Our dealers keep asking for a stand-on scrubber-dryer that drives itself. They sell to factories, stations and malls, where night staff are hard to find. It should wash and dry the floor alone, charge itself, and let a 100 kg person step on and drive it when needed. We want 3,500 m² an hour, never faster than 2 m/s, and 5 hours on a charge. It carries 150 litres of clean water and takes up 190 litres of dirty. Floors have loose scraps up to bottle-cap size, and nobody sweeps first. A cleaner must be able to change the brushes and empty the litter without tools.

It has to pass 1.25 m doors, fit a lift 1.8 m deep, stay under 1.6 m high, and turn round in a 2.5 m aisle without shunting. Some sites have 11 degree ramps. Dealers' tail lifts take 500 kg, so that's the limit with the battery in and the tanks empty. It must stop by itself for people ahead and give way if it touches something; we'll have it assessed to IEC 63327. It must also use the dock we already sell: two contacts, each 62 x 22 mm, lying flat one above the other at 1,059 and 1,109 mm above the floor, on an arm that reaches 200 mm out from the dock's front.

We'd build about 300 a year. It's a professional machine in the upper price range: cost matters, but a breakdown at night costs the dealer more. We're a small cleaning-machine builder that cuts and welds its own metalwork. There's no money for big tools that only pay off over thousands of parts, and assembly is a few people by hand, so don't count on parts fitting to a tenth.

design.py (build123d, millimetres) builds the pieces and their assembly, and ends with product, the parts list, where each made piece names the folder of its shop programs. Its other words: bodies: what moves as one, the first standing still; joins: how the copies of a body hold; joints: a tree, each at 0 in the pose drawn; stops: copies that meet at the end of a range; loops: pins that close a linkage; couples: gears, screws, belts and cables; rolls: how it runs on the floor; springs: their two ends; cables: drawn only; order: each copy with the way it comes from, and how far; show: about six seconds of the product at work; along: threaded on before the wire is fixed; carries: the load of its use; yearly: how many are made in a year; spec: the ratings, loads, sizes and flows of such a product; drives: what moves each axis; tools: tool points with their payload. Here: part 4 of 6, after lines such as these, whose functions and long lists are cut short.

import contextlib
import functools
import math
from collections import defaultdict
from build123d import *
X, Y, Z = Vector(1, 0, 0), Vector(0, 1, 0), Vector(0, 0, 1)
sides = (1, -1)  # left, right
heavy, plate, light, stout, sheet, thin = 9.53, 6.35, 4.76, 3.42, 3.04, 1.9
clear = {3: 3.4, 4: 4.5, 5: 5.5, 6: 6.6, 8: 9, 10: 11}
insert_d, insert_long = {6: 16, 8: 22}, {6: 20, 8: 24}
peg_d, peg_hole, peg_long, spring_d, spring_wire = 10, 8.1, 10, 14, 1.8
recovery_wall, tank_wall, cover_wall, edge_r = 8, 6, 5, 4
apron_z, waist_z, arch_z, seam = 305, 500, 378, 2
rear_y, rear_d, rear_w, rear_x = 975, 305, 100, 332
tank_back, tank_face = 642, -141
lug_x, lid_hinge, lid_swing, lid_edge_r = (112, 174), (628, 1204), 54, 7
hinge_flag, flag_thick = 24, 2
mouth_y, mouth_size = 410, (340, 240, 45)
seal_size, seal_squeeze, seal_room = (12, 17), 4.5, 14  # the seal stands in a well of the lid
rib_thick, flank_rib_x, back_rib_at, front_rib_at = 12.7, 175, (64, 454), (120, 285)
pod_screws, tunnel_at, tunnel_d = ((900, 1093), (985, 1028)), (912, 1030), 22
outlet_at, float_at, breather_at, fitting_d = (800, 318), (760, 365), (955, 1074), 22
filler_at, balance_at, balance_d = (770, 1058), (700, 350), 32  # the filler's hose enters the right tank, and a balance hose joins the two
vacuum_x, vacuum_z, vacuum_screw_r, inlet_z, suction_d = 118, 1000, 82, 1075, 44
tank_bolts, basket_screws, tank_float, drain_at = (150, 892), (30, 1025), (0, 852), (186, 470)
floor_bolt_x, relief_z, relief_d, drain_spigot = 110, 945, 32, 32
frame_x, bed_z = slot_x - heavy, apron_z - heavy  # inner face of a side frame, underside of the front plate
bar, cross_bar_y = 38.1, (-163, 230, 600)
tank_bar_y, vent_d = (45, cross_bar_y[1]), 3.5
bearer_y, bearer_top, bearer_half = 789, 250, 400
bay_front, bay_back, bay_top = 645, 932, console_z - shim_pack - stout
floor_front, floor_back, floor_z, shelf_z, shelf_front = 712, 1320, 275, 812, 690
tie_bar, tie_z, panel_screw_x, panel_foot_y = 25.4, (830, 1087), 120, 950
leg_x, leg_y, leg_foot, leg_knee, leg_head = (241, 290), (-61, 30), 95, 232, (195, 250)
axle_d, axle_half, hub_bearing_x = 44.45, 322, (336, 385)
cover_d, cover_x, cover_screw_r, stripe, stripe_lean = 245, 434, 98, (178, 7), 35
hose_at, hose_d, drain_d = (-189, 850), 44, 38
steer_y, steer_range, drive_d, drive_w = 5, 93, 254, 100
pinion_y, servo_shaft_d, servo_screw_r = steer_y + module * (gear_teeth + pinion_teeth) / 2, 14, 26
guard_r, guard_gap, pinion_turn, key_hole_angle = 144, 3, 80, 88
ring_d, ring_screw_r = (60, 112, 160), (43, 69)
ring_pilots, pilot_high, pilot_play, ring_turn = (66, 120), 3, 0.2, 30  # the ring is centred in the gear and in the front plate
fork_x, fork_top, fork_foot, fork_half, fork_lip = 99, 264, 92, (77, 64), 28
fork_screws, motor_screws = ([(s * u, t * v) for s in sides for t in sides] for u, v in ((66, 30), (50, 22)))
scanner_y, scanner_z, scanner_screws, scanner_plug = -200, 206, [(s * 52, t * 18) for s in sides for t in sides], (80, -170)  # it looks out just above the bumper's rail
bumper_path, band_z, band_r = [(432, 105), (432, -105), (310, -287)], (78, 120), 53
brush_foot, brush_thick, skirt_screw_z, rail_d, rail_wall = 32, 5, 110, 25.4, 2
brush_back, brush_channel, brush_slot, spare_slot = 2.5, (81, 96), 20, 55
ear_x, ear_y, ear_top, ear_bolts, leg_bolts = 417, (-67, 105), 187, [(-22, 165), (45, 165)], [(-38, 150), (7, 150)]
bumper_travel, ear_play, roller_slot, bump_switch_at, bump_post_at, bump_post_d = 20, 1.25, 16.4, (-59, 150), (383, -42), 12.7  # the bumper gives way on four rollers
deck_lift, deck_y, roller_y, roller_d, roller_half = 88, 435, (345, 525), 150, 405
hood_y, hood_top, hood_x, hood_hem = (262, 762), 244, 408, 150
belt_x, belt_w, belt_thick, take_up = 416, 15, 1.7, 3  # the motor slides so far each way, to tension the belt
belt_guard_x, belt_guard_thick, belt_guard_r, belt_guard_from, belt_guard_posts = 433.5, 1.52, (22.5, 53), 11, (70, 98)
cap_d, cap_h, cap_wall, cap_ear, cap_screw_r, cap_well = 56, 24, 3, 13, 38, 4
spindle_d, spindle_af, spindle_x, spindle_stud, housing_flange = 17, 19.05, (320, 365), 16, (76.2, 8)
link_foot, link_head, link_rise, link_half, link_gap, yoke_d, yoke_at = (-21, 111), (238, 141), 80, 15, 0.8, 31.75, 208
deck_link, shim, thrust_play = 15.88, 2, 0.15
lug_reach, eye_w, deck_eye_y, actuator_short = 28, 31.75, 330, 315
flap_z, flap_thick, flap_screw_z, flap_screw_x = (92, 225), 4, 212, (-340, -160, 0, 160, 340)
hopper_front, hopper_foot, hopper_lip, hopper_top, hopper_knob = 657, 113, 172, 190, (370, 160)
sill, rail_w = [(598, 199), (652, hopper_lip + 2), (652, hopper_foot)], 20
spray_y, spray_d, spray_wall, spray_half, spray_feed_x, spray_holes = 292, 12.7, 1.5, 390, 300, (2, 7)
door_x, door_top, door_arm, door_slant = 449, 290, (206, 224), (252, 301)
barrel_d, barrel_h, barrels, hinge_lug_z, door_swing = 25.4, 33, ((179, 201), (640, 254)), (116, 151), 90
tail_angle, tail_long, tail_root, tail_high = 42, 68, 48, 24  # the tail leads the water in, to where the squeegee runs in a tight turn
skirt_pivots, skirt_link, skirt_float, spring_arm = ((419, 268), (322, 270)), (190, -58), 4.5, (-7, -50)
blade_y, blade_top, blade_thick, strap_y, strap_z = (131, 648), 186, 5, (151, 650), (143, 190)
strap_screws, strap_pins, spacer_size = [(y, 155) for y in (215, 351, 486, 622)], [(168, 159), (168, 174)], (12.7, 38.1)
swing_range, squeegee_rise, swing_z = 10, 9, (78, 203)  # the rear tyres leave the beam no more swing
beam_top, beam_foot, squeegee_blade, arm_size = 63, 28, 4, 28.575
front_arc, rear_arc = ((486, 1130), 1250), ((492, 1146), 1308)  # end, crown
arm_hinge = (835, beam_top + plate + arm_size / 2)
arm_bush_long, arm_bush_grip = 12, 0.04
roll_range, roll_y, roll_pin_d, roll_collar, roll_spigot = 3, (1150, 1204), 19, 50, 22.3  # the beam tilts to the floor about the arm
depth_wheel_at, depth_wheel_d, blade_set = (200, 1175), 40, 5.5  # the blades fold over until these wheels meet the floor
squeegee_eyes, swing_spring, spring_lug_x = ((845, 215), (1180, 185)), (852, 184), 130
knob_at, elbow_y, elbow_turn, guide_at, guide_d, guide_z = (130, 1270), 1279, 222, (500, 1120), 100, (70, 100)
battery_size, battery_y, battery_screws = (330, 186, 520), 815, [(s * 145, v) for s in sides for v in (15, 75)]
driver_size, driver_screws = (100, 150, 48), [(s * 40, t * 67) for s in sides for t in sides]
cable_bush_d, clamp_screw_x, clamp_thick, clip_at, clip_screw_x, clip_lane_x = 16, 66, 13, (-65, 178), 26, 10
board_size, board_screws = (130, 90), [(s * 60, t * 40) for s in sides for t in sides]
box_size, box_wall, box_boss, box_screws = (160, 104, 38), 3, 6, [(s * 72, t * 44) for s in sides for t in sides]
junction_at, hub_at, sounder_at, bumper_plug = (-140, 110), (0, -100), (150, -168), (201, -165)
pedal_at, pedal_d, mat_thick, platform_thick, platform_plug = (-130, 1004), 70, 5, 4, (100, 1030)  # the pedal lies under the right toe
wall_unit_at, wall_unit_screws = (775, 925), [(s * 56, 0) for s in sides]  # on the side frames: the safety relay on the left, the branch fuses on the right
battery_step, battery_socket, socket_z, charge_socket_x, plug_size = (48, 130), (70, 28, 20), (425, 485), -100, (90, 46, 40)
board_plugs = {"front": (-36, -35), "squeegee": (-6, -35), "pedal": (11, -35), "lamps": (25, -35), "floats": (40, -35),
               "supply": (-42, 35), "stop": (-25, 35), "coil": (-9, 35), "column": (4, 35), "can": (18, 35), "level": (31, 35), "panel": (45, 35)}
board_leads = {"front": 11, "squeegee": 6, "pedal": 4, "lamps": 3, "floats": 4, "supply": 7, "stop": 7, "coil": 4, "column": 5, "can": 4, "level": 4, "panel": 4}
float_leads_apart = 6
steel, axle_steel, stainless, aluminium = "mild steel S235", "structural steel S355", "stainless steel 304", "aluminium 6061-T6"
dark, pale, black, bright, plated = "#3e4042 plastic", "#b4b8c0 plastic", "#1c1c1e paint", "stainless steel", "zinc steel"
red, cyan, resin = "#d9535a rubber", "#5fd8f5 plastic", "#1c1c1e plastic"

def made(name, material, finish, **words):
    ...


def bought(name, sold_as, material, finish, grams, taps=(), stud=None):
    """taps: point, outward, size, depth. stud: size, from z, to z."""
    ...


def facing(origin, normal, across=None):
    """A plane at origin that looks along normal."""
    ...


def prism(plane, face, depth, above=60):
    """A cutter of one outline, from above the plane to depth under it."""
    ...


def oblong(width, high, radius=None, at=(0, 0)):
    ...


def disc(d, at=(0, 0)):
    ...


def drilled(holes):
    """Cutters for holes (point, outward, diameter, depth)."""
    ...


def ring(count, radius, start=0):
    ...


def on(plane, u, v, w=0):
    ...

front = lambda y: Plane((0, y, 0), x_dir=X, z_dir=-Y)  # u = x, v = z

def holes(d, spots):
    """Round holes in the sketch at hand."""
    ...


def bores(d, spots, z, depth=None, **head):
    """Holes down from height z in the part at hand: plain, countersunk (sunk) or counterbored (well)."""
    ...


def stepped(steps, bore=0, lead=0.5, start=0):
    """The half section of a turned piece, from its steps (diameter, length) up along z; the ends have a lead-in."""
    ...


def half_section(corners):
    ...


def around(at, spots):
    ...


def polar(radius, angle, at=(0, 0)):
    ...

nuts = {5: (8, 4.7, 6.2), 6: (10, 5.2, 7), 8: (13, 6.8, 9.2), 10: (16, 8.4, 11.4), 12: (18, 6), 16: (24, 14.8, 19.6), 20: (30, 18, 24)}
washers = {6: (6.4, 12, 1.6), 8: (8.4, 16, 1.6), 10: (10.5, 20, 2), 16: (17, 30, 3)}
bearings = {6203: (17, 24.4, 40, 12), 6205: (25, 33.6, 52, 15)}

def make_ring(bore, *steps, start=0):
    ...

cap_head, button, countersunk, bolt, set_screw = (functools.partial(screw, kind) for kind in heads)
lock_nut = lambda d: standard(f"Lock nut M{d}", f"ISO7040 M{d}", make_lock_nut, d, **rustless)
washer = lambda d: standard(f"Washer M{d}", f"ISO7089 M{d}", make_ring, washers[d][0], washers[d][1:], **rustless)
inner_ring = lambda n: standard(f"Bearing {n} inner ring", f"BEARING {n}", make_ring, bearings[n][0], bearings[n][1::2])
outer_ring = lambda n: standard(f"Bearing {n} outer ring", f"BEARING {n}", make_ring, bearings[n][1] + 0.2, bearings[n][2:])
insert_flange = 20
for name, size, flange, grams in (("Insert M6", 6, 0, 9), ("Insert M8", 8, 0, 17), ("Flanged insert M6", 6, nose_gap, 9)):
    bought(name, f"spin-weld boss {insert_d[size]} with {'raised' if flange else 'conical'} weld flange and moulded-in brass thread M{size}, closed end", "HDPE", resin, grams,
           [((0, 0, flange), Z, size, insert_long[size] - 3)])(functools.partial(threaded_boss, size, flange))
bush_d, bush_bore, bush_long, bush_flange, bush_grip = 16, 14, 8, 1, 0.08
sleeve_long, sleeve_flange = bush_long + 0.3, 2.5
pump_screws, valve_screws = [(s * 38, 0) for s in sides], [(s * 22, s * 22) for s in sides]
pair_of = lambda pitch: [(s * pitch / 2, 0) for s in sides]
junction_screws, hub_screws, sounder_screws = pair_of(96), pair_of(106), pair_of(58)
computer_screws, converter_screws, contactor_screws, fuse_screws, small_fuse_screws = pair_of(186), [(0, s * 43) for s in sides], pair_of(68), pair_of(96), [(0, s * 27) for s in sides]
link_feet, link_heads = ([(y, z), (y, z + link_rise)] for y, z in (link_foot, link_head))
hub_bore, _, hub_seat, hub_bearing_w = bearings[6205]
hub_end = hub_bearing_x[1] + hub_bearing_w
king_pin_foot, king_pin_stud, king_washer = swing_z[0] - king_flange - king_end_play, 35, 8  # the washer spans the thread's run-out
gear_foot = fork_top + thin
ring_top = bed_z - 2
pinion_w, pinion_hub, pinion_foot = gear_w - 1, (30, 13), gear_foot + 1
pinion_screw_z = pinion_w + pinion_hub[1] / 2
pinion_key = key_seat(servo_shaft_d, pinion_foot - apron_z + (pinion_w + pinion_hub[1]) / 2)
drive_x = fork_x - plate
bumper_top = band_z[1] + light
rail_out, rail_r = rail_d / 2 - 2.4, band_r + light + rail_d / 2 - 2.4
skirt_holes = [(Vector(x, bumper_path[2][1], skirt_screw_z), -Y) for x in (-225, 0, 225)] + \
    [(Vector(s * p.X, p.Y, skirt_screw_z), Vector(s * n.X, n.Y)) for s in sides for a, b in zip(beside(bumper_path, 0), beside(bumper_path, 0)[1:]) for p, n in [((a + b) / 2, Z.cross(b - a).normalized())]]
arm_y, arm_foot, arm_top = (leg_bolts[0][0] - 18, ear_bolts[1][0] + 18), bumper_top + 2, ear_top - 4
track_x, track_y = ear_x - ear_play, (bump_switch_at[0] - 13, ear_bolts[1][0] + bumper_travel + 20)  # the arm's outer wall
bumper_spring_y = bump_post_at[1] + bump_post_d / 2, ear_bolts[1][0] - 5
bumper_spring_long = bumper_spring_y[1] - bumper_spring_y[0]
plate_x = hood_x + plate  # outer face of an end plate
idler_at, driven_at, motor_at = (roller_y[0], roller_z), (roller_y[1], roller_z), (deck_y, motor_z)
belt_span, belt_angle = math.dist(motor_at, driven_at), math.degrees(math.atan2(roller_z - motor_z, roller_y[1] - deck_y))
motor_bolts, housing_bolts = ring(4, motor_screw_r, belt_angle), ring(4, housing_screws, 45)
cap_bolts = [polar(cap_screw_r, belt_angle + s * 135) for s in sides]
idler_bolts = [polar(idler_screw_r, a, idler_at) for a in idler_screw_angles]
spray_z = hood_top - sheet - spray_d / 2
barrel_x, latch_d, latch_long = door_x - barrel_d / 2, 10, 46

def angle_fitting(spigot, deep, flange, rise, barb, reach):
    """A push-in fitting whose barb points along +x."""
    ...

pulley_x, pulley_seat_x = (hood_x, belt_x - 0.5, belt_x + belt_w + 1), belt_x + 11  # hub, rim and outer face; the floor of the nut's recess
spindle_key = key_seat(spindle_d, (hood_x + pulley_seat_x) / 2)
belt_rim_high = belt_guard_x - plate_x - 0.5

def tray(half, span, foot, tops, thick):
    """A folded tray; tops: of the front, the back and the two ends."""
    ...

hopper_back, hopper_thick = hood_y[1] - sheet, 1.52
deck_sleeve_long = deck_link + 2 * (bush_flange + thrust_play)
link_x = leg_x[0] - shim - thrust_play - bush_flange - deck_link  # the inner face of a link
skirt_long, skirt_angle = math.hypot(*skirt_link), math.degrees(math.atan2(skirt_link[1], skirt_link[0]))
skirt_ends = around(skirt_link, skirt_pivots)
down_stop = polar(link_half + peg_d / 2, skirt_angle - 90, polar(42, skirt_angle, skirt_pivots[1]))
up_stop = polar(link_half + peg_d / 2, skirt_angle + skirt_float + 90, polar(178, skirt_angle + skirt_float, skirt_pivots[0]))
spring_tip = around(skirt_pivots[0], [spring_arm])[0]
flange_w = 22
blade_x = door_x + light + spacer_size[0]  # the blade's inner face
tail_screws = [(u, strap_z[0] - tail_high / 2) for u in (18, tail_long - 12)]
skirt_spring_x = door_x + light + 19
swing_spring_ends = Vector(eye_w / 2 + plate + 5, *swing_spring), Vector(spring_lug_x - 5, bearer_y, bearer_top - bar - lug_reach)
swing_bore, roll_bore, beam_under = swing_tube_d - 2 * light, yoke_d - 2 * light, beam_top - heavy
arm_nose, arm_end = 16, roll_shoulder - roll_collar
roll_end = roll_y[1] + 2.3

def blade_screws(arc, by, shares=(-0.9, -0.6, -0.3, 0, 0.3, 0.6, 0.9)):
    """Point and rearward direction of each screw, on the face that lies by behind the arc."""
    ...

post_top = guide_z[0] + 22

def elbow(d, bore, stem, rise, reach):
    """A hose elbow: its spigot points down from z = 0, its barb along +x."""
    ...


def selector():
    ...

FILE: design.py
@bought("Direction switch", "selector switch 22 mm, forward, neutral and reverse, 24 V 3 A", "PC", resin, 45, stud=(22, 0, -39))
def make_direction_switch():
    return selector()


@bought("Mode switch", "selector switch 22 mm, manual and automatic, two channels, 24 V 3 A", "PC", resin, 45, stud=(22, 0, -39))
def make_mode_switch():
    return selector()


def push_button():
    with BuildPart() as part:
        revolve(stepped([(22, 40), (29, 8), (21, 4)], 0, 1, -40), Axis.Z)
    return part.part


@bought("Horn button", "push button 22 mm, 24 V 3 A", "PC", resin, 40, stud=(22, 0, -39))
def make_horn_button():
    return push_button()


@bought("Reset button", "push button 22 mm, 24 V 3 A", "PC", resin, 40, stud=(22, 0, -39))
def make_reset_button():
    return push_button()


@bought("Panel nut", "panel nut M22 x 1.5", "PA6", resin, 2, [((0, 0, 0), -Z, 22, 6)])
def make_panel_nut():
    with BuildPart() as part:
        with BuildSketch():
            RegularPolygon(27 / 2, 6, major_radius=False)
            holes(22, [(0, 0)])
        extrude(amount=6)
    return part.part


filler, filler_neck, filler_deep = "spin-weld filler neck 44 with screw cap and hose barb 38", 30, 28


@bought("Filler neck", filler, "HDPE", resin, 40)
def make_filler_neck():
    with BuildPart() as part:
        add(make_ring(33, (38, filler_deep - cover_wall), (44, cover_wall), (52, filler_neck), start=-filler_deep))
        bores(42, [(0, 0)], filler_neck, filler_neck - 3)
    return part.part


@bought("Filler cap", filler, "PP", "#f0c814 plastic", 45)
def make_filler_cap():
    with BuildPart() as part:
        revolve(half_section([(0, filler_neck), (36, filler_neck), (36, filler_neck + 34, 6), (0, filler_neck + 34)]), Axis.Z)
        with BuildSketch(Plane.XY.offset(filler_neck)), PolarLocations(36, 24):
            Circle(2)
        extrude(amount=25)
    return part.part


lid_pin, lid_pin_long = "embedded torque hinge 12 x 62, 5 N m, knurled barrel with a flag, stud M8", lug_x[1] - lug_x[0]


@bought("Lid pin", lid_pin, "stainless steel", bright, 40, stud=(8, 0, -14))
def make_lid_pin():
    with BuildPart() as part:
        revolve(stepped([(8, 14), (12, 0.9), (8.5, lid_pin_long + flag_thick + 0.2)], 0, 0, -14), Axis.Z)
        with BuildSketch(Plane.XY.offset(lid_pin_long + flag_thick + 1.1)):
            RegularPolygon(13 / 2, 6, major_radius=False)
        extrude(amount=5)
    return part.part


@bought("Lid pin barrel", lid_pin, "stainless steel", bright, 30)
def make_lid_pin_barrel():
    """The flag is screwed to the lid's lug, and carries the torque."""
    with BuildPart() as part:
        extrude(Pos(0, 0, 1) * disc(12.38), lid_pin_long)
        extrude(Pos(0, 0, 1 + lid_pin_long) * oblong(hinge_flag + 16, 16, at=(hinge_flag / 2, 0)), flag_thick)
        Hole(8.5 / 2)
        bores(clear[6], [(hinge_flag, 0)], 1 + lid_pin_long + flag_thick)
    return part.part


# ---------------------------------------------------------------- water and air
@bought("Tank fitting", "spin-weld tank fitting 32 with hose barb 32", "HDPE", resin, 16)
def make_tank_fitting():
    return make_ring(26, (balance_d, tank_wall), (40, 4), (balance_d, 30), start=-tank_wall)


@bought("Vent fitting", "spin-weld tank vent 22, bore 14, with a float ball that shuts it when the tank is full", "HDPE", resin, 12)
def make_vent_fitting():
    return make_ring(14, (fitting_d, 30), (30, 6), start=-30)


@bought("Drain plug", "spin-weld drain boss 22 with screw plug", "HDPE", resin, 12)
def make_drain_plug():
    with BuildPart() as part:
        revolve(stepped([(fitting_d, tank_wall), (30, 4), (20, 4)], 0, 0, -tank_wall), Axis.Z)
        extrude(Pos(0, 0, 8) * oblong(20, 4, 1), 8)
    return part.part


outlet_rise, outlet_reach = 21, 18


@bought("Tank outlet", "spin-weld angle tank fitting 22 with hose barb 12", "HDPE", resin, 12)
def make_tank_outlet():
    return angle_fitting(fitting_d, 12, 30, outlet_rise, 12, outlet_reach)


@bought("Float switch", "side float switch 24 V 0.5 A in a spin-weld boss 22", "HDPE", "white plastic", 25)
def make_float_switch():
    return make_ring(0, (18, 60), (fitting_d, 12), (30, 4), (12, 10), start=-72)


@bought("Apron plug", "spin-weld vent plug 22", "HDPE", resin, 12)
def make_apron_plug():
    with BuildPart() as part:
        revolve(stepped([(fitting_d, 12), (42, 12)], 0, 1.5, -12), Axis.Z)
    return part.part


@bought("Inlet", "spin-weld hose connector 38", "HDPE", resin, 30)
def make_inlet():
    return make_ring(33, (suction_d, 20), (52, 4), (38, 30), start=-20)


@bought("Relief valve", "spin-weld vacuum relief valve 32, opens at 12 kPa", "HDPE", resin, 45)
def make_relief_valve():
    return make_ring(0, (relief_d, recovery_wall), (44, 28), start=-recovery_wall)


drain_rise, drain_reach = 62, 50


@bought("Drain elbow", "spin-weld elbow with hose barb 32", "HDPE", resin, 35)
def make_drain_elbow():
    return elbow(drain_spigot, 26, recovery_wall, drain_rise, drain_reach)


@bought("Drain cap", "drain hose end 32 with screw cap and holder", "PP", resin, 60, [((40, 0, 0), -Z, 6, 10)])
def make_drain_cap():
    with BuildPart() as part:
        extrude(oblong(56, 24, 5, (24, 0)), 12)
        extrude(Plane.XZ.location * disc(drain_d + 6, (0, 24)), 35, both=True)
        add(drilled([((40, 0, 0), -Z, 6, 10)]), mode=Mode.SUBTRACT)
    return part.part


cage_d, cage_long, cage_out, sock_foot = 54, 90, 40, 6


@bought("Float cage", "ball float shut-off with cage, on a weld-in spigot 50", "HDPE", "white plastic", 110)
def make_float_cage():
    with BuildPart() as part:
        revolve(stepped([(50, recovery_wall), (58, 70)], 0, 0, -recovery_wall), Axis.Z)
        extrude(Plane.XZ.location * disc(cage_d, (0, cage_out)), cage_long)
        extrude(Plane.XZ.location * disc(46, (0, cage_out)), cage_long - 4, mode=Mode.SUBTRACT)
        extrude(Pos(0, 0, -recovery_wall) * disc(42), 50 + recovery_wall, mode=Mode.SUBTRACT)
        extrude(Plane.YZ.location * oblong(46, 24, 8, at=(-58, cage_out)), 30, both=True, mode=Mode.SUBTRACT)
    return part.part


@bought("Demister", "open-cell foam filter sock 74 x 64 for a float cage 54, 20 pores an inch", "foam", "black rubber", 8)
def make_demister():
    with BuildPart() as part:
        extrude(disc(74), 64)
        bores(cage_d - 0.6, [(0, 0)], 64, 64 - sock_foot)
    return part.part


tank_inside, basket_thick = tank_back - recovery_wall, 1.21
basket_back = tank_inside - nuts[5][1]


@made("Basket", stainless, bright)
def make_basket():
    foot, middle = basket_screws[1] - 60, basket_back - 60
    with BuildPart() as part:
        add(tray(back_rib_at[0] - 4, (basket_back - 120, basket_back), foot, (foot + 145, foot + 75, foot + 55), basket_thick))  # the tall front breaks the jet from the hose
        with BuildSketch(Plane.XY.offset(foot)), Locations((0, middle)), GridLocations(54, 10, 2, 10):
            SlotOverall(46, 3)
        extrude(amount=basket_thick, mode=Mode.SUBTRACT)
        add(drilled([((s * basket_screws[0], basket_back, basket_screws[1]), Y, clear[5], 3) for s in sides]), mode=Mode.SUBTRACT)
    return part.part


@bought("Mouth seal", "edge-grip seal with a soft foam bulb 15 x 17, joined to a ring", "foam", "black rubber", 110)
def make_mouth_seal():
    wide, deep, radius = mouth_size
    band = lambda out: oblong(wide + 2 * out, deep + 2 * out, radius + out) - oblong(wide - 6, deep - 6, radius - 3)
    with BuildPart() as part:
        extrude(band(seal_size[0]), seal_size[1], Z)
        extrude(band(0), recovery_wall, -Z)
    return part.part


gasket_thick, vacuum_ear, vacuum_long = 2.4, 5, 160  # the flanges of the inserts leave the gasket 1.9
horn_d, horn_angle, horn_z, horn_reach, silencer_long = 32, 60, 24, 100, 400


@made("Vacuum gasket", "rubber EPDM", "black rubber")
def make_vacuum_gasket():
    with BuildPart() as part:
        with BuildSketch():
            Circle(145 / 2)
            with Locations(ring(3, vacuum_screw_r)):
                Circle(15)
            holes(110, [(0, 0)])
            holes(insert_flange + 0.5, ring(3, vacuum_screw_r))
        extrude(amount=gasket_thick)
    return part.part


@bought("Vacuum motor", "bypass vacuum motor 145, 36 V 750 W, three stages, side outlet 32", "steel", plated, 2700)
def make_vacuum_motor():
    with BuildPart() as part:
        revolve(stepped([(145, 68), (90, vacuum_long - 68)], 0, 2), Axis.Z)
        for angle in (0, 120, 240):
            extrude(Rot(0, 0, angle) * oblong(30, 16, at=(vacuum_screw_r - 7, 0)), vacuum_ear)
        bores(clear[6], ring(3, vacuum_screw_r), vacuum_ear)
        horn = Rot(0, 0, horn_angle) * Plane.YZ.location
        extrude(horn * disc(horn_d, (0, horn_z)), horn_reach)
        extrude(horn * disc(horn_d - 3, (0, horn_z)), horn_reach, mode=Mode.SUBTRACT)
        extrude(disc(44), 40, mode=Mode.SUBTRACT)
    return part.part


@bought("Silencer", "push-on exhaust silencer 32, foam-lined, with an angled neck", "TPE", resin, 110)
def make_silencer():
    """Leads the damp air past the electronics; a hose takes it on, and out under the machine. The origin lies on the motor's axis."""
    mouth, knee = (polar(horn_reach + by, -horn_angle) for by in (-20, 12))
    with BuildPart() as part:
        with BuildLine() as path:
            FilletPolyline(mouth, knee, (knee[0], -silencer_long), radius=30)
        sweep(Plane((*mouth, 0), z_dir=Vector(mouth)).location * (disc(horn_d + 6) - disc(horn_d - 0.6)), path.wire())
    return part.part


unit_foot = 4


def flanged_unit(size, screws, terminals=(), radius=5):
    """A case on a foot plate, with its terminal studs on top."""
    reach = [max(size[k], 2 * max(abs(p[k]) for p in screws) + 14) for k in (0, 1)]
    with BuildPart() as part:
        extrude(oblong(*reach, 4), unit_foot)
        extrude(oblong(*size[:2], radius), size[2])
        for at in terminals:
            extrude(Pos(0, 0, size[2]) * disc(12, at), 6)
        bores(clear[5], screws, unit_foot, unit_foot)
    return part.part


@bought("Pump", "diaphragm pump 24 V 40 W 5 l/min", "PP", resin, 900)
def make_pump():
    return flanged_unit((60, 130, 70), pump_screws, radius=20)


valve_rise, valve_reach = 22, 45


@bought("Water valve", "solenoid angle valve for water 24 V 8 W", "PA6", resin, 220)
def make_water_valve():
    with BuildPart() as part:
        add(flanged_unit((34, 34, 40), valve_screws, radius=14))
        for way in (X, Y):
            extrude(facing((0, 0, valve_rise), way).location * disc(12), valve_reach)
    return part.part


strainer_inlets = pair_of(22)


@bought("Strainer", "bowl strainer with shut-off cock, two inlets and an outlet for hose 12", "PP", resin, 160)
def make_strainer():
    with BuildPart() as part:
        add(flanged_unit((42, 42, 34), valve_screws, radius=18))
        revolve(stepped([(38, 34)], 0, 3, 31), Axis.Z)  # bowl
        extrude(facing((0, 0, valve_rise), -X).location * disc(12), valve_reach)
        for u, _ in strainer_inlets:
            extrude(facing((u, 0, valve_rise), Y).location * disc(12), valve_reach)
        extrude(facing((0, 0, valve_rise), X).location * oblong(26, 7, 2), 36)  # the cock's lever
    return part.part


# ---------------------------------------------------------------- electrics
battery_taps = [((u, v, 0), -Z, 8, 16) for u, v in battery_screws]
socket_y = battery_size[1] / 2 - battery_step[0]
sockets = [facing((0, socket_y, z), Y) for z in socket_z]  # main; dock and CAN
charge_socket = facing((charge_socket_x, socket_y, socket_z[1]), Y)  # for a charger's lead


@bought("Battery", "LiFePO4 battery 36 V 200 Ah in a steel case, with protection board, thermistors, two fused and switched charge ports, dock link and CAN", "steel", black, 70000, battery_taps)
def make_battery():
    with BuildPart() as part:
        extrude(oblong(*battery_size[:2], 6), battery_size[2])
        extrude(Pos(0, 0, battery_size[2]) * oblong(400, 2 * battery_step[0], 0, (0, battery_size[1] / 2)), -battery_step[1], mode=Mode.SUBTRACT)  # the plugs lie in this step
        add([prism(socket, oblong(*battery_socket[:2], 4), battery_socket[2], 1) for socket in (*sockets, charge_socket)] + drilled(battery_taps), mode=Mode.SUBTRACT)
    return part.part


@bought("Battery plug", "keyed battery connector 350 A with two auxiliary contacts and a pull", "PC", "#7d8085 plastic", 230)
def make_battery_plug():
    with BuildPart() as part:
        extrude(oblong(*plug_size[:2], 5), plug_size[2])
        extrude(oblong(*battery_socket[:2], 4), 1 - battery_socket[2])
        extrude(Pos(0, 0, plug_size[2]) * oblong(60, 6, 2), 16)
    return part.part


@bought("Socket cap", "dust cap for a battery connector 350 A", "TPE", resin, 25)
def make_socket_cap():
    with BuildPart() as part:
        extrude(oblong(battery_socket[0] + 10, battery_socket[1] + 10, 6), 4)
        extrude(oblong(battery_socket[0] + 0.5, battery_socket[1] + 0.5, 4), -10)
        extrude(Pos(0, 0, 4) * oblong(30, 4, 1), 16)
    return part.part


driver_case, driver_posts = (driver_size[0], driver_size[1] - 32, driver_size[2]), [(u, v) for v in (-42, 42) for u in (-32, 0, 32)]
for name, sold_as in (("Traction driver", "traction controller 36 V 120 A with brake output, safe torque off and CAN"), ("Brush driver", "two-channel motor controller 36 V 2 x 50 A with CAN"),
                      ("Vacuum driver", "two-channel fan controller 36 V 2 x 30 A with CAN")):
    bought(name, sold_as, "aluminium", "anodised aluminium", 850)(lambda: flanged_unit(driver_case, driver_screws, driver_posts))


@bought("Computer", "fanless navigation computer 24 V 45 W with inertial sensor, 4G and Wi-Fi", "aluminium", black, 1400)
def make_computer():
    return flanged_unit((170, 110, 50), computer_screws)


@bought("Converter", "DC/DC converter 36 V to 24 V 360 W", "aluminium", "anodised aluminium", 400)
def make_converter():
    return flanged_unit((64, 70, 34), converter_screws)


@bought("Contactor", "sealed main contactor 48 V 300 A, coil 24 V, with terminal covers, mirror contact and precharge resistor", "PA6-GF30", resin, 430)
def make_contactor():
    return flanged_unit((52, 52, 56), contactor_screws, pair_of(26), 25)


@bought("Fuse", "fuse 300 A 58 V in a covered holder", "PA6-GF30", resin, 90)
def make_fuse():
    return flanged_unit((80, 30, 26), fuse_screws, pair_of(50))


@bought("Control fuse", "blade fuse 15 A 58 V in a covered holder", "PA6-GF30", resin, 25)
def make_control_fuse():
    return flanged_unit((24, 40, 22), small_fuse_screws, [(0, s * 11) for s in sides])


wall_unit_size, branch_posts = (96, 44, 30), [(18 * k, 0) for k in range(-2, 3)]


@bought("Branch fuses", "covered fuse block 58 V: traction 125 A, brushes 100 A, vacuum 60 A, steering 15 A", "PA6-GF30", resin, 240)
def make_branch_fuses():
    return flanged_unit(wall_unit_size, wall_unit_screws, branch_posts)


@bought("Safety relay", "configurable two-channel safety controller 24 V 6 W with speed monitor, scanner field switching, contacts 10 A and contactor monitoring", "PA6-GF30", "#e0b81c plastic", 420)
def make_safety_relay():
    return flanged_unit((wall_unit_size[0], 80, wall_unit_size[2]), wall_unit_screws)


@bought("Sounder", "horn and warning sounder 24 V 3 W, 90 dB, IP65", "ABS", resin, 70)
def make_sounder():
    return flanged_unit((42, 36, 30), sounder_screws, radius=14)


@bought("Junction box", "sealed junction box with terminal rail, 24 V 10 A and CAN", "PC", resin, 260)
def make_junction_box():
    return flanged_unit((80, 110, 40), junction_screws)


@bought("Sensor hub", "USB and Ethernet hub 24 V, powers its ports with 40 W", "aluminium", black, 220)
def make_sensor_hub():
    return flanged_unit((90, 44, 28), hub_screws)


@bought("Pedal", "floor pedal with Hall throttle 5 V (signal 0.5 to 4.5 V) and idle switch, ribbed push-in stem 22", "rubber", "#4a4d52 rubber", 120)
def make_pedal():
    with BuildPart() as part:
        revolve(half_section([(0, -20), (fitting_d / 2 + 0.4, -20), (fitting_d / 2 + 0.4, 0), (pedal_d / 2, 0), (pedal_d / 2, 20, 8), (0, 20)]), Axis.Z)
    return part.part


board_thick, entry_high = 1.6, 6
box_taps = [((u, v, box_wall + box_boss), Z, 3, 6) for u, v in board_screws] + [tap for u, v in box_screws for tap in (((u, v, 0), -Z, 5, 10), ((u, v, box_size[2]), Z, 4, 12))]


@bought("Board box", "die-cast box 160 x 104 x 38 to IP65, with board bosses", "aluminium", "#9a9da2 paint", 330, box_taps)
def make_board_box():
    wide, deep, high = box_size
    with BuildPart() as part:
        extrude(oblong(wide, deep, 8), high)
        with BuildSketch(Plane.XY.offset(box_wall)):
            add(oblong(wide - 2 * box_wall, deep - 2 * box_wall, 5))
            holes(12, box_screws)
        extrude(amount=high, mode=Mode.SUBTRACT)
        extrude([Pos(0, 0, box_wall) * disc(7, at) for at in board_screws], box_boss)
        add([prism(Plane(at, z_dir=out), disc(d), depth, 0) for at, out, d, depth in box_taps], mode=Mode.SUBTRACT)
    return part.part


@bought("Board box lid", "gasketed lid 160 x 104 to IP65, with two split cable-entry frames", "aluminium", "#9a9da2 paint", 170)
def make_board_box_lid():
    with BuildPart() as part:
        extrude(oblong(*box_size[:2], 8), box_wall)
        extrude([Pos(0, 0, box_wall) * oblong(112, 22, 4, (0, v)) for v in {v for _, v in board_plugs.values()}], entry_high)
        for name, at in board_plugs.items():
            bores(board_leads[name] + 0.2, around(at, pair_of(float_leads_apart)) if name == "floats" else [at], box_wall + entry_high)
        bores(clear[4], box_screws, box_wall)
    return part.part


@made("Control board", "FR4", "green")
def make_control_board():
    with BuildPart() as part:
        with BuildSketch():
            Rectangle(*board_size)
            holes(3.2, board_screws)
        extrude(amount=board_thick)
    return part.part


# ---------------------------------------------------------------- putting it together
places, bodies, joins = defaultdict(list), {"frame": []}, []
benches = [{"steps": [], "body": "frame"}]

def join(kind, firsts, seconds):
    """Each copy to its counterpart; the shorter list is spread over the longer."""
    count = max(len(firsts), len(seconds))
    joins.extend([firsts[k * len(firsts) // count], seconds[k * len(seconds) // count], kind] for k in range(count))


def way_in(way, travel):
    return {"path": [list(Vector(move)) for move in way]} if isinstance(way, list) else {"from": [round(c, 6) + 0.0 for c in way.normalized()], "travel": travel}


def fit(name, spots, way=None, travel=60, body=None, together=False, then=None, **held):
    """Puts copies of a piece in. way: where they come from (their own z if left out, a pair for left and right, a list for several moves); then."""
    names, steps = [], benches[-1]["steps"]
    for k, spot in enumerate(spots if isinstance(spots, list) else [spots]):
        places[name].append(spot)
        names.append(f"{name}-{len(places[name])}")
        bodies.setdefault(body or benches[-1]["body"], []).append(names[-1])
        move = way_in(spot.z_axis.direction if way is None else way[k * 2 // len(spots)] if isinstance(way, tuple) else way, travel)
        move = way_in([Vector(move["from"]) * travel, then], 0) if then else move
        if together or (k and all(steps[-1].get(word) == value for word, value in move.items())):
            steps[-1]["put"].append(names[-1])
        else:
            steps.append({"put": [names[-1]], **move})
    for kind, others in held.items():
        for partners in others if isinstance(others, tuple) else (others,):
            join(kind, names, partners)
    return names


@contextlib.contextmanager
def aside(name, way, travel=0, body=None, **words):
    """What is fitted meanwhile is built on a bench of its own, and then goes in as one."""
    benches.append({"steps": [], "body": body or benches[-1]["body"]})
    yield
    steps = benches.pop()["steps"]
    benches[-1]["steps"] += [{"group": name, "steps": steps}, {"put": [f"@{name}"], **way_in(way, travel), **words}]


def aim(at, axis=Z, across=None):
    return Plane(at, x_dir=across, z_dir=axis).location


def seats(points, axis):
    return [aim(p, axis) for p in points]


def level(spots, z, axis=Z):
    return seats([(u, v, z) for u, v in spots], axis)


def across(x, spots, hands=sides, facing_out=1):
    """Seats on the faces at x and -x."""
    return [aim((s * x, y, z), s * facing_out * X) for s in hands for y, z in spots]


def upright(x, thick, hands=sides, at=(0, 0), angle=0):
    """Places for a plate drawn in (y, z) that lies from x outward, on the left and on the right."""
    return [Plane((x if s > 0 else -x - thick, *at), x_dir=Y.rotate(Axis.X, angle), z_dir=X).location for s in hands]


def flat(z, thick):
    """Places for a plate drawn in (x, y) that lies from z upward: on the left, and turned over on the right."""
    return [Pos(0, 0, z), Pos(0, 0, z + thick) * Rot(0, 180, 0)]


def flip(p, s):
    return Vector(s * Vector(p).X, Vector(p).Y, Vector(p).Z)


def raised(spots, by):
    return [spot * Pos(0, 0, by) for spot in spots]


def inserts(listed_holes, into, hand=1):
    for d in insert_d:
        fit(f"Insert M{d}", [aim(flip(at, hand), flip(out, hand)) for at, out, size in listed_holes if size == d], travel=30, weld=into) if any(h[2] == d for h in listed_holes) else None


def on_washers(spots, length, travel=60):
    """M6 screws that bear on plastic or on a slot."""
    fit(washer(6), spots, travel=travel)
    fit(cap_head(6, length), raised(spots, washers[6][2]), travel=travel)


def tank_bolt(spots, length, travel, then=None):
    """M8 bolts that hold a moulding through wide holes."""
    fit("Tank washer", spots, travel=travel, then=then)
    fit(bolt(8, length), raised(spots, 3), travel=travel, then=then)


def bushes(spots, into, body=None):
    """spots: seats on the face of the plate that the link turns on."""
    fit("Link bush", raised(spots, link_gap + plate), travel=12, body=body, press=into)


def pivots(spots, thick, body=None, head_behind=False, length=30):
    """A sleeve in each bush, drawn tight against the plate by a bolt and a lock nut."""
    fit("Pivot sleeve", spots, travel=14, body=body)
    ends = [raised(spots, sleeve_long + sleeve_flange), [spot * Pos(0, 0, -thick) * Rot(180, 0, 0) for spot in spots]][::-1 if head_behind else 1]
    fit(bolt(10, length), ends[0], travel=length + 2, body=body)
    fit(lock_nut(10), ends[1], travel=length - 8, body=body)


def deck_bushes(spots, hands, into, body=None):
    """A bush from each side of each eye."""
    fit("Link bush", across(link_x, spots, hands, -1), travel=12, body=body, press=into)
    fit("Link bush", across(link_x + deck_link, spots, hands), travel=12, body=body, press=into)


def deck_pivots(spots):
    """The washer is a shim: it is left out or doubled to take up 2 mm a side in the width of the weldments."""
    faces = across(leg_x[0], spots, facing_out=-1)
    fit(washer(10), faces, -Y)
    fit("Deck sleeve", raised(faces, shim), travel=22)
    fit(bolt(10, 45), raised(faces, shim + deck_sleeve_long + sleeve_flange), travel=47)
    fit(lock_nut(10), across(leg_x[0] + plate, spots), travel=18)


def clevis_pin(y, z, body=None):
    fit(bolt(10, 60), aim((-eye_w / 2 - plate, y, z), -X), travel=62, body=body)
    fit(lock_nut(10), aim((eye_w / 2 + plate, y, z), X), travel=20, body=body)


def bearing(number, spot, way, inner_body, outer_body, **seat):
    # sealed 2RS bearings, listed by their basic number
    fit(outer_ring(number), spot, way, 60, outer_body, **seat)
    return fit(inner_ring(number), spot, body=inner_body, together=True)


def unit(name, at, z, screws, turn=0, way=None):
    """A flanged unit, screwed down on a plate."""
    spot = Pos(*at, z) * Rot(0, 0, turn)
    fit(name, spot, way, 90)
    fit(cap_head(5, 10), [spot * Pos(u, v, unit_foot) for u, v in screws], travel=80 if way else 15, then=way and way[-1])


# Screws in tapped holes, inserts and plain nuts are set with thread locker.
outward, inward, home = (X, -X), (-X, X), Location()
hand_names = dict(zip(sides, ("left", "right")))

# the frame: one weldment, MIG fillets
bed = fit("Front plate", Pos(0, 0, bed_z))
walls = fit("Side frame", upright(frame_x, heavy), Z, 300, weld=bed)
both_walls = (walls[:1], walls[1:])
bar_z = waist_z - bar / 2
fit("Guard band", [Pos(0, steer_y, 0) * Rot(0, 0, key_hole_angle + s * 90) for s in sides], -Z, weld=bed)
scanner_post = fit("Scanner post", Pos(0, scanner_y, scanner_z + plate), -Z, weld=bed)
fit("Scanner plate", Pos(0, scanner_y, scanner_z), -Z, weld=scanner_post)
fit("Front cross bar", Pos(0, cross_bar_y[0], bar_z), weld=both_walls)
cross_bars = fit("Cross bar", [Pos(0, y, bar_z) for y in (*tank_bar_y, cross_bar_y[2])], weld=both_walls)
hanging = lambda x, y, z, thick=plate, hands=sides: upright(x, thick, hands, (y, z), 180)
fit("Frame lug", hanging(eye_w / 2, cross_bar_y[2], waist_z - bar), -Z, weld=cross_bars[-1:])
bearer = fit("Wing bearer", Pos(0, bearer_y, bearer_top - bar / 2), -Z, weld=both_walls)
fit("King pin", Pos(0, bearer_y, 0), -Z, weld=bearer)
fit("Frame lug", hanging(spring_lug_x, bearer_y, bearer_top - bar), -Z, weld=bearer)
axle = fit("Axle tube", aim((0, rear_y, rear_d / 2), X, Y), travel=700, weld=both_walls)
fit("Stub axle", across(axle_half, [(rear_y, rear_d / 2)]), weld=axle)
fit("Centring fork", front(rear_y + plate / 2).location, -Z, weld=axle)
floor = fit("Floor", Pos(0, 0, floor_z - heavy), Y, 650, weld=both_walls)
shelf = fit("Shelf", Pos(0, 0, shelf_z - plate), Z, 350, weld=both_walls)
fit("Tank tie", facing((0, tank_back, tank_bolts[1]), Y).location, -Y, weld=both_walls)
fit("Panel tie", [facing((0, bay_back - plate, z), Y).location for z in tie_z], weld=both_walls)
fit("Console plate", Pos(0, 0, bay_top), weld=walls)
cheeks = fit("Leg cheek", [Plane((0, y + plate * (s > 0), 0), x_dir=s * X, z_dir=-s * Y).location for s in sides for y in (leg_y[0], leg_y[1] - plate)], -Z, weld=bed)
fit("Leg plate", upright(leg_x[0], plate), inward, 30, weld=(cheeks[::2], cheeks[1::2]))
fit("Leg web", [home, Pos(0, sum(leg_y), 0) * Rot(0, 0, 180)], outward, weld=(cheeks[::2], cheeks[1::2]))
fit("Cable bush", level([scanner_plug, *((s * bumper_plug[0], bumper_plug[1]) for s in sides)], apron_z), travel=10, press=bed)
fit("Cable bush", level([platform_plug], floor_z - heavy, -Z), travel=10, press=floor)
fit("Cable bush", across(frame_x, [tunnel_at], facing_out=-1), travel=10, press=walls)
for name, spot, screw_x in (("Cable clamp", facing((0, cross_bar_y[0] - bar / 2, bar_z), -Y).location, clamp_screw_x), ("Cable clip", Pos(*clip_at, apron_z), clip_screw_x)):
    fit(name, spot)
    fit(cap_head(5, 20), [spot * Pos(u, v, clamp_thick) for u, v in pair_of(2 * screw_x)], travel=25)

# steering and drive
servo_at = Pos(0, pinion_y, apron_z)
fit("Steering servo", servo_at, travel=220)
pinion_at = servo_at * Rot(0, 0, pinion_turn)
fit("Steering servo shaft", pinion_at, body="pinion", together=True)
fit(cap_head(5, 16), level(around((0, pinion_y), ring(4, servo_screw_r, 45)), bed_z, -Z), travel=18)
fit("Pinion key", pinion_at * pinion_key.location, [pinion_at.x_axis.direction * 3, -Z * 50], body="pinion")
fit("Pinion", pinion_at * Pos(0, 0, pinion_foot - apron_z), -Z, 40, "pinion")
fit(set_screw(5, 6), pinion_at * aim((servo_shaft_d / 2 + 2 + 6, 0, pinion_foot - apron_z + pinion_screw_z), X), travel=40, body="pinion")
on_axis = Pos(0, steer_y, 0)
with aside("steering unit", -Z, 320, "fork"):
    fit("Steering gear", on_axis * Pos(0, 0, gear_foot))
    fit("Slewing ring inner", on_axis)
    fit("Slewing ring outer", on_axis, body="frame", together=True)
    fit(cap_head(8, 16), level(around((0, steer_y), ring(6, ring_screw_r[0], ring_turn)), ring_top - 9), travel=35)
    fit("Guard disc", on_axis * Pos(0, 0, fork_top), -Z)
    with aside("fork weldment", -Z, 60):
        fork = fit("Fork", on_axis)
        fit("Fork lip", front(steer_y - fork_half[0]).location * Pos(0, fork_top - fork_lip / 2), weld=fork)
    fit(cap_head(8, 20), level(around((0, steer_y), fork_screws), fork_top - plate, -Z), travel=25)
    fit("Drive motor", on_axis * Pos(0, 0, drive_d / 2), -Z, 200)
    fit("Drive motor gland", on_axis * Pos(drive_x - 15, 0, drive_d / 2 + 77), together=True)
    fit("Drive wheel", on_axis * Pos(0, 0, drive_d / 2), body="drive wheel", together=True)
    fit(bolt(8, 16), across(fork_x, around((steer_y, drive_d / 2), motor_screws)), travel=20)
fit(cap_head(8, 20), level(around((0, steer_y), ring(6, ring_screw_r[1])), apron_z), travel=30)
fit("Floor scanner", Pos(0, scanner_y, scanner_z), -Z)
fit(cap_head(5, 10), level(around((0, scanner_y), scanner_screws), scanner_z - 4, -Z), travel=15)

# rear wheels
for s, hand in hand_names.items():
    hub, wheel = aim((0, rear_y, rear_d / 2), s * X, Y), f"{hand} wheel"
    with aside(wheel, s * X, 130, wheel):
        centre = fit("Wheel centre", hub)
        fit("Rear tyre", hub, together=True)
        bearing(6205, hub * Pos(0, 0, hub_bearing_x[0]), -s * X, "frame", wheel, press=centre)
        fit("Hub spacer", hub * Pos(0, 0, hub_bearing_x[0] + hub_bearing_w), travel=90, body="frame")
        bearing(6205, hub * Pos(0, 0, hub_bearing_x[1]), s * X, "frame", wheel, press=centre)
    fit("Hub washer", hub * Pos(0, 0, hub_end))
    fit(lock_nut(16), hub * Pos(0, 0, hub_end + plate))
    fit("Wheel cover", hub * Pos(0, 0, cover_x), body=wheel)
    fit(countersunk(5, 12), [hub * Pos(u, v, cover_x + stout) for u, v in ring(4, cover_screw_r)], travel=15, body=wheel)

# scrub deck: the right end is the left one, turned half round
ends = {1: Plane.YZ.location, -1: Pos(0, 2 * deck_y, 0) * Rot(0, 0, 180) * Plane.YZ.location}
rollers = {1: "rear roller", -1: "front roller"}  # the one that each end drives
link_angle = math.degrees(math.atan2(link_head[1] - link_foot[1], link_head[0] - link_foot[0]))
deck_eyes = (cross_bar_y[2], waist_z - bar - lug_reach), (deck_eye_y, hood_top + lug_reach)


def spindle_group(s, at, face_x, name, body):
    """Housing, two bearings and a spindle, whose flange lies at face_x."""
    spot, width = ends[s] * Pos(*at), bearings[6203][3]
    inner_x = face_x - hood_x + spindle_x[1]
    housing = fit("Bearing housing", spot * Pos(0, 0, face_x), -s * X)
    bearing(6203, spot * Pos(0, 0, inner_x), s * X, body, "deck", press=housing)
    fit("Spindle spacer", spot * Pos(0, 0, inner_x + width), body=body)
    bearing(6203, spot * Pos(0, 0, face_x - width), s * X, body, "deck", press=housing)
    fit(name, spot, -s * X, 95, body)


def spindle_nut(spot, body):
    fit("Spindle washer", spot, body=body)
    fit(lock_nut(10), spot * Pos(0, 0, sheet), travel=20, body=body)


with aside("scrub deck", -Z, 400, "deck"):
    hood = fit("Hood", home)  # TIG fillets
    spray = fit("Spray tube", Pos(0, spray_y, spray_z), -Z, 120, weld=hood)
    end_plates = fit("End plate", [ends[s] * Pos(0, 0, hood_x) for s in sides], weld=hood)
    deck_sill = fit("Sill", home, -Z, 120, weld=(end_plates[:1], end_plates[1:]))
    fit("Hopper rail", [Pos(0, y, hopper_foot - sheet) for y in (sill[2][0] + rail_w / 2, hood_y[1] - rail_w / 2)], -Z, weld=deck_sill + hood)
    fit("Hopper end", upright(hood_x, sheet, (-1,)), -X, weld=(hood, deck_sill))
    fit("Deck bracket", upright(leg_x[0], plate), Z - Y, weld=hood)
    fit("Deck rib", upright(eye_w / 2, plate), Z, weld=hood)
    front_lugs = tuple(fit("Front hinge lug", flat(z, plate), outward, weld=end_plates) for z in hinge_lug_z)
    fit("Hinge pin", [Pos(s * barrel_x, barrels[0][0], hinge_lug_z[0]) for s in sides], weld=front_lugs)
    rear_lugs = fit("Rear hinge lug", flat(barrels[1][1] - 0.5 - plate, plate), outward, weld=end_plates)
    fit("Tube plug", across(spray_half, [(spray_y, spray_z)]), ([X * 11, -Z * 130], [X * -11, -Z * 130]), press=spray)
    fit("Hose barb", Pos(spray_feed_x, spray_y, hood_top) * Rot(0, 0, 90), press=spray)
    fit("Flap", front(hood_y[0]).location, -Z, 150)
    fit("Flap strap", front(hood_y[0] - flap_thick).location * Pos(0, flap_screw_z), -Z, 150)
    fit(button(6, 20), seats([(x, hood_y[0] - flap_thick - sheet, flap_screw_z) for x in flap_screw_x], -Y), travel=25)
    fit(lock_nut(6), seats([(x, hood_y[0] + sheet, flap_screw_z) for x in flap_screw_x], Y), travel=12)
    for s, hand in hand_names.items():
        end, roller = ends[s], rollers[s]
        with aside(f"{hand} drive spindle", [-s * X * 45, -Z * 150]):
            spindle_group(s, driven_at, hood_x, "Drive spindle", roller)
        fit(countersunk(5, 16), [end * Pos(*at, plate_x) for at in around(driven_at, housing_bolts)], travel=20)
        fit("Key", end * Pos(*driven_at) * spindle_key.location, [end.x_axis.direction * 4, s * X * 30], body=roller)
        fit("Pulley", end * Pos(*driven_at), body=roller)
        spindle_nut(end * Pos(*driven_at, pulley_seat_x), roller)
        fit("Brush motor", end * Pos(*motor_at), [-s * X * 35, Z * 120])
        fit("Brush motor shaft", end * Pos(*motor_at), body=f"{hand} brush motor", together=True)
        on_washers([end * Pos(*at, plate_x) for at in around(motor_at, motor_bolts)], 20, 24)
        fit("Belt", end * Pos(0, 0, belt_x))
        benches[-1]["steps"][-1] = {"put": benches[-1]["steps"][-1]["put"], "in_place": "wound"}  # it goes on with the motor slid down, and is set to 130 N a span
        on_belt = end * Pos(*motor_at) * Rot(0, 0, belt_angle)
        with aside(f"{hand} belt guard", s * X, 40):
            guard = fit("Belt guard", on_belt * Pos(0, 0, belt_guard_x))
            fit("Belt guard rim", on_belt * Pos(0, 0, belt_guard_x - belt_rim_high), -s * X, weld=guard)
            fit("Belt guard post", [on_belt * Pos(u, 0, plate_x) for u in belt_guard_posts], -s * X, weld=guard)
        fit(button(5, 25), [on_belt * Pos(u, 0, belt_guard_x + belt_guard_thick) for u in belt_guard_posts], travel=30)
        fit("Pulley cap", end * Pos(*motor_at, plate_x), travel=30)
        fit(cap_head(5, 25), [end * Pos(*at, plate_x + cap_h - cap_well) for at in around(motor_at, cap_bolts)], travel=30)
    for s, hand in hand_names.items():
        end, roller = ends[s], rollers[-s]
        fit("Roller brush", end * Pos(*idler_at), travel=900, body=roller)
        with aside(f"{hand} idler", s * X, 110):
            spindle_group(s, idler_at, plate_x, "Idler spindle", roller)
            fit("Idler plate", end * Pos(0, 0, plate_x))
            fit(countersunk(5, 12), [end * Pos(*at, plate_x + light) for at in around(idler_at, housing_bolts)], travel=20)
            spindle_nut(end * Pos(*idler_at, plate_x), roller)
            fit("Roller spring", end * Pos(*idler_at, spindle_x[0]), -s * X, 20, roller)
        fit("Shoulder screw", [end * Pos(*at, plate_x) for at in idler_bolts[1:]], travel=15)
        fit("Idler knob", end * Pos(*idler_bolts[0], plate_x + light), travel=15)
    with aside("hopper", X, 900):
        hopper = fit("Hopper", home)
        drawer_front = fit("Hopper end", upright(hood_x, sheet, (1,)), X, weld=hopper)
        fit("Hopper grip", Pos(hood_x + sheet, (hopper_front + hopper_back) / 2, hopper_knob[1]), X, weld=drawer_front)
        fit("Clinch nut M6", aim((hopper_knob[0], hopper_back - hopper_thick, hopper_knob[1]), -Y), travel=10, press=hopper)
    fit("Hopper knob", aim((hopper_knob[0], hood_y[1], hopper_knob[1]), Y), travel=20)
    with aside("yoke", -Y, 100, "yoke"):
        yoke = fit("Yoke tube", aim((0, *polar(yoke_at, link_angle, link_feet[1])), X))
        upper = fit("Upper link", upright(link_x, deck_link, at=link_feet[1], angle=link_angle), outward, weld=yoke)
        deck_bushes([link_feet[1], link_heads[1]], sides, upper)
    for s, hand in hand_names.items():
        with aside(f"{hand} lower link", -Y, 60, f"{hand} lower link"):
            deck_bushes([link_foot, link_head], (s,), fit("Lower link", upright(link_x, deck_link, (s,), link_foot, link_angle)))
    deck_pivots(link_heads)
deck_pivots(link_feet)


def fit_actuator(name, eyes, way):
    foot, head = (Vector(0, *eye) for eye in eyes)
    fit("Actuator", aim(foot, head - foot, X), way, 200, f"{name} actuator")
    fit("Actuator rod", aim(head, head - foot, X), body=f"{name} rod", together=True)
    return (head - foot).normalized()


deck_push = fit_actuator("deck", deck_eyes, [Z * 13, -Y * 38, Z * 300])
clevis_pin(*deck_eyes[0])
clevis_pin(*deck_eyes[1], "deck")

# side skirts. With its latch pin drawn, a door swings out on its front pin, and lays roller and hopper open
door_out, skirt_springs = door_x + light, {}
for s, hand in hand_names.items():
    one, out, leaf, skirt, outer, inner = (s,), s * X, f"{hand} door", f"{hand} skirt", f"{hand} outer link", f"{hand} inner link"
    pin_at = Vector(s * barrel_x, *barrels[0])
    with aside(leaf, [Z * 52, out * 120], body=leaf, turn={"at": list(pin_at), "axis": list(-s * Z), "angle": 20}):
        door = fit("Door", upright(door_x, light, one))
        fit("Door flange", upright(door_x - flange_w, flange_w, one), -out, weld=door)
        barrel, _ = (fit(name, Pos(s * barrel_x, *at), -out, weld=door) for name, at in zip(("Barrel", "Rear barrel"), barrels))
        fit("Peg", across(door_x, [down_stop], one, -1) + across(door_out, [up_stop], one), weld=door)
        fit("Link bush", [aim(pin_at, -Z), aim(pin_at + Z * barrel_h)], travel=12, press=barrel)
        with aside(f"{hand} blade", -Z, 80, skirt):
            carrier = fit("Skirt carrier", upright(door_x, light, one))
            blade_bar = fit("Blade bar", upright(door_out, spacer_size[0], one), out, weld=carrier)  # stitch-welded along both edges
            knee = Vector(s * blade_x, blade_y[1] + 0.5, 0)
            fit("Tail plate", Pos(knee + Z * tail_screws[0][1]) * Rot(0, 90 - 90 * s, 0), -Z, weld=blade_bar)
            fit("Blade cap", flat(blade_top, sheet)[s < 0], out, weld=carrier)
            fit("Side blade", upright(blade_x, blade_thick, one), out)
            fit("Side strap", upright(blade_x + blade_thick, sheet, one), out)
            fit(button(8, 20), across(blade_x + blade_thick + sheet, strap_screws, one), travel=25)
            fit(cap_head(5, 16), across(blade_x + blade_thick + sheet, strap_pins, one), travel=25)
            along = flip(polar(1, 90 + tail_angle), s)
            tail, tail_out = Plane(knee, x_dir=along, z_dir=along.cross(Z)), along.cross(Z) * s
            for name, gap, thick in (("Tail blade", 0, blade_thick), ("Tail strap", blade_thick, sheet)):
                fit(name, tail.offset(gap if s > 0 else -gap - thick).location, tail_out)
            fit(button(5, 12), seats([on(tail, *at, s * (blade_thick + sheet)) for at in tail_screws], tail_out), travel=15)
        with aside(outer, out, 40, outer):
            lever = fit("Outer link", upright(door_out + link_gap, plate, one, skirt_pivots[0], skirt_angle))
            fit("Spring peg", across(door_out + link_gap + plate, [spring_tip], one), weld=lever)
            bushes(across(door_out, [skirt_pivots[0], skirt_ends[0]], one), lever)
        with aside(inner, -out, 40, inner):
            lever = fit("Inner link", upright(door_x - link_gap - plate, plate, one, skirt_pivots[1], skirt_angle))
            bushes(across(door_x, [skirt_pivots[1], skirt_ends[1]], one, -1), lever)
        for spots, body in ((skirt_pivots, leaf), (skirt_ends, skirt)):
            pivots(across(door_out, spots[:1], one), light, body, head_behind=True)
        pivots(across(door_x, skirt_pivots[1:], one, -1), light, length=55)
        fit("Link pin", across(door_x, skirt_ends[1:], one, -1), travel=30, body=skirt)
        fit(lock_nut(10), across(door_out, skirt_ends[1:], one), travel=22, body=skirt)
        a, b = (Vector(s * skirt_spring_x, *at) for at in (skirt_pivots[1], spring_tip))
        pull = (b - a).normalized()
        skirt_springs[s] = fit("Skirt spring", aim(a + pull * peg_d / 2, pull), out)[0], a + pull * peg_d / 2, b - pull * peg_d / 2
        fit(lock_nut(10), across(skirt_spring_x + spring_d / 2 + 0.5, skirt_pivots[1:], one), travel=20)  # keeps the spring's hook on
    pin_top = Pos(pin_at + Z * (barrel_h + bush_flange + 2 * thrust_play))
    fit("Large washer M8", pin_top, travel=20, body="deck")
    fit(lock_nut(8), pin_top * Pos(0, 0, 2), travel=20, body="deck")
    fit("Latch pin", Pos(s * barrel_x, barrels[1][0], barrels[1][1] + barrel_h), travel=latch_long + 2, body=f"{hand} latch")

# squeegee
with aside("swing", -Z, 200, "swing"):
    tube = fit("Swing tube", Pos(0, bearer_y, swing_z[0]))
    swing_cheeks = fit("Swing cheek", upright(eye_w / 2, plate), outward, weld=tube)
    fit("King bush", [aim((0, bearer_y, z), way) for z, way in zip(swing_z, (-Z, Z))], travel=30, press=tube)
fit("Heavy washer M20", aim((0, bearer_y, king_pin_foot), -Z), travel=40)
fit(lock_nut(20), aim((0, bearer_y, king_pin_foot - king_washer), -Z), travel=40)
swing_springs = {s: (fit("Swing spring", aim(a, b - a), -Z, 150)[0], a, b) for s in sides for a, b in [[flip(p, s) for p in swing_spring_ends]]}
squeegee_push = fit_actuator("squeegee", squeegee_eyes, [Z * 14, Y * 500])
clevis_pin(*squeegee_eyes[0], "swing")
with aside("squeegee arm", -Z, 150, "squeegee"):
    arm = fit("Squeegee arm", Pos(0, *arm_hinge))
    on_arm = lambda y, way=Y: aim((0, y, arm_hinge[1]), way)
    roll_pin = fit("Roll pin", on_arm(arm_end), weld=arm)
    horns = fit("Horn", upright(eye_w / 2, plate), outward, weld=roll_pin)
    fit("Arm bush", across(arm_size / 2, [arm_hinge]), travel=arm_bush_long + 4, press=arm)
    fit("Arm sleeve", aim((0, *arm_hinge), X), body="swing")
clevis_pin(*arm_hinge, "swing")
clevis_pin(*squeegee_eyes[1], "squeegee")
depth_wheels = [Vector(s * depth_wheel_at[0], depth_wheel_at[1], blade_set + depth_wheel_d / 2) for s in sides]
with aside("beam carrier", Y, 120, "beam"):
    beam_carrier = fit("Beam carrier", Pos(0, 0, beam_top))
    roll_tube = fit("Roll tube", on_arm(roll_y[0]), Z, weld=beam_carrier)
    fit("Swing bush", [on_arm(y, way) for y, way in zip(roll_y, (-Y, Y))], travel=30, press=roll_tube)
    for at, hand in zip(depth_wheels, hand_names.values()):
        with aside(f"{hand} depth wheel", -Z, 40):
            fit("Depth wheel fork", Pos(at))
            fit("Depth wheel", Pos(at), body=f"{hand} depth wheel", together=True)
            fit("Nut M10", Pos(at.X, at.Y, beam_top - nuts[10][1]), travel=40)
        fit("Nut M10", Pos(at.X, at.Y, beam_top + plate), travel=25)
fit(washer(16), on_arm(roll_end), travel=30, body="squeegee")
fit(lock_nut(16), on_arm(roll_end + washers[16][2]), travel=30, body="squeegee")
with aside("squeegee beam", [-Z * 3, Y * 250], body="beam"):
    top = fit("Beam top", Pos(0, 0, beam_under))
    fit("Front wall", home, -Z, weld=top)
    fit("Rear wall", home, -Z, weld=top)
    guides = [Pos(s * guide_at[0], guide_at[1], 0) for s in sides]
    fit("Roller post", guides, weld=top)
    for name, arc, t in (("Front", front_arc, -1), ("Rear", rear_arc, 1)):
        fit(f"{name} blade", home, -Z)
        fit(f"{name} strap", home, -Z)
        fit(button(5, 12), [aim(at, t * out) for at, out in blade_screws(arc, t * (squeegee_blade + sheet))], travel=15)
    for spot, hand in zip(guides, hand_names.values()):
        fit("Guide roller", spot, body=f"{hand} guide roller")
    fit(washer(8), raised(guides, post_top))
    fit(button(8, 12), raised(guides, post_top + washers[8][2]))
fit("Suction elbow", Pos(0, elbow_y, beam_top) * Rot(0, 0, elbow_turn), travel=20, body="beam", press=top)
fit("Beam knob", [Pos(s * knob_at[0], knob_at[1], beam_top + plate) for s in sides], travel=25, body="beam")

# bumper: two springs hold it forward, and a switch on each side sees it give way
bumper_arms = []
for s, hand in hand_names.items():
    with aside(f"{hand} bumper arm", s * X, 60):
        bumper_arms += fit(f"{hand.title()} bumper arm", home)
        fit("Bumper post", Pos(s * bump_post_at[0], bump_post_at[1], arm_foot + light), weld=bumper_arms[-1:])
        fit("Bumper switch", across(track_x, [bump_switch_at], (s,)), s * X, 60)
        fit("Thin nut M12", across(track_x - light, [bump_switch_at], (s,), -1), travel=50)
fit(lock_nut(10), across(leg_x[1] - plate, leg_bolts, facing_out=-1), -Z, 80)
fit(bolt(10, 25), across(leg_x[1] + light, leg_bolts), travel=30)
with aside("bumper", -Z, 200, "bumper"):
    deck_plate = fit("Bumper plate", Pos(0, 0, band_z[1]))
    fit("Bumper band", home, -Z, weld=deck_plate)
    rail = fit("Bumper rail", Pos(0, 0, bumper_top + rail_d / 2), weld=deck_plate)
    fit("Bumper ear", upright(ear_x, light), Z, weld=deck_plate)
    fit("Rail plug", seats([(s * (bumper_path[0][0] + rail_out), bumper_path[0][1], bumper_top + rail_d / 2) for s in sides], Y), travel=20, press=rail)
    fit("Strip brush", home, -Z, 100)
    fit(cap_head(5, 10), [aim(at + out * brush_back, out) for at, out in skirt_holes], travel=15)
bumper_rollers = fit("Link bush", raised(across(ear_x, ear_bolts, facing_out=-1), link_gap + plate), travel=12, body="bumper")
for at, length in zip(ear_bolts, (30, 60)):
    pivots(across(ear_x, [at], facing_out=-1), light, "bumper", head_behind=True, length=length)
bumper_springs = {}
for s in sides:
    a = Vector(s * bump_post_at[0], bumper_spring_y[0], ear_bolts[1][1])
    bumper_springs[s] = fit("Bumper spring", aim(a, Y), Z)[0], a, a + Y * bumper_spring_long
fit(lock_nut(10), across(bump_post_at[0] - spring_d / 2 - 0.5, ear_bolts[1:], facing_out=-1), travel=20, body="bumper")  # keeps the spring's hook on
fit("Bumper cover", flat(arm_top, sheet), Z)
fit(cap_head(6, 12), level([(s * bump_post_at[0], bump_post_at[1]) for s in sides], arm_top + sheet), travel=15)
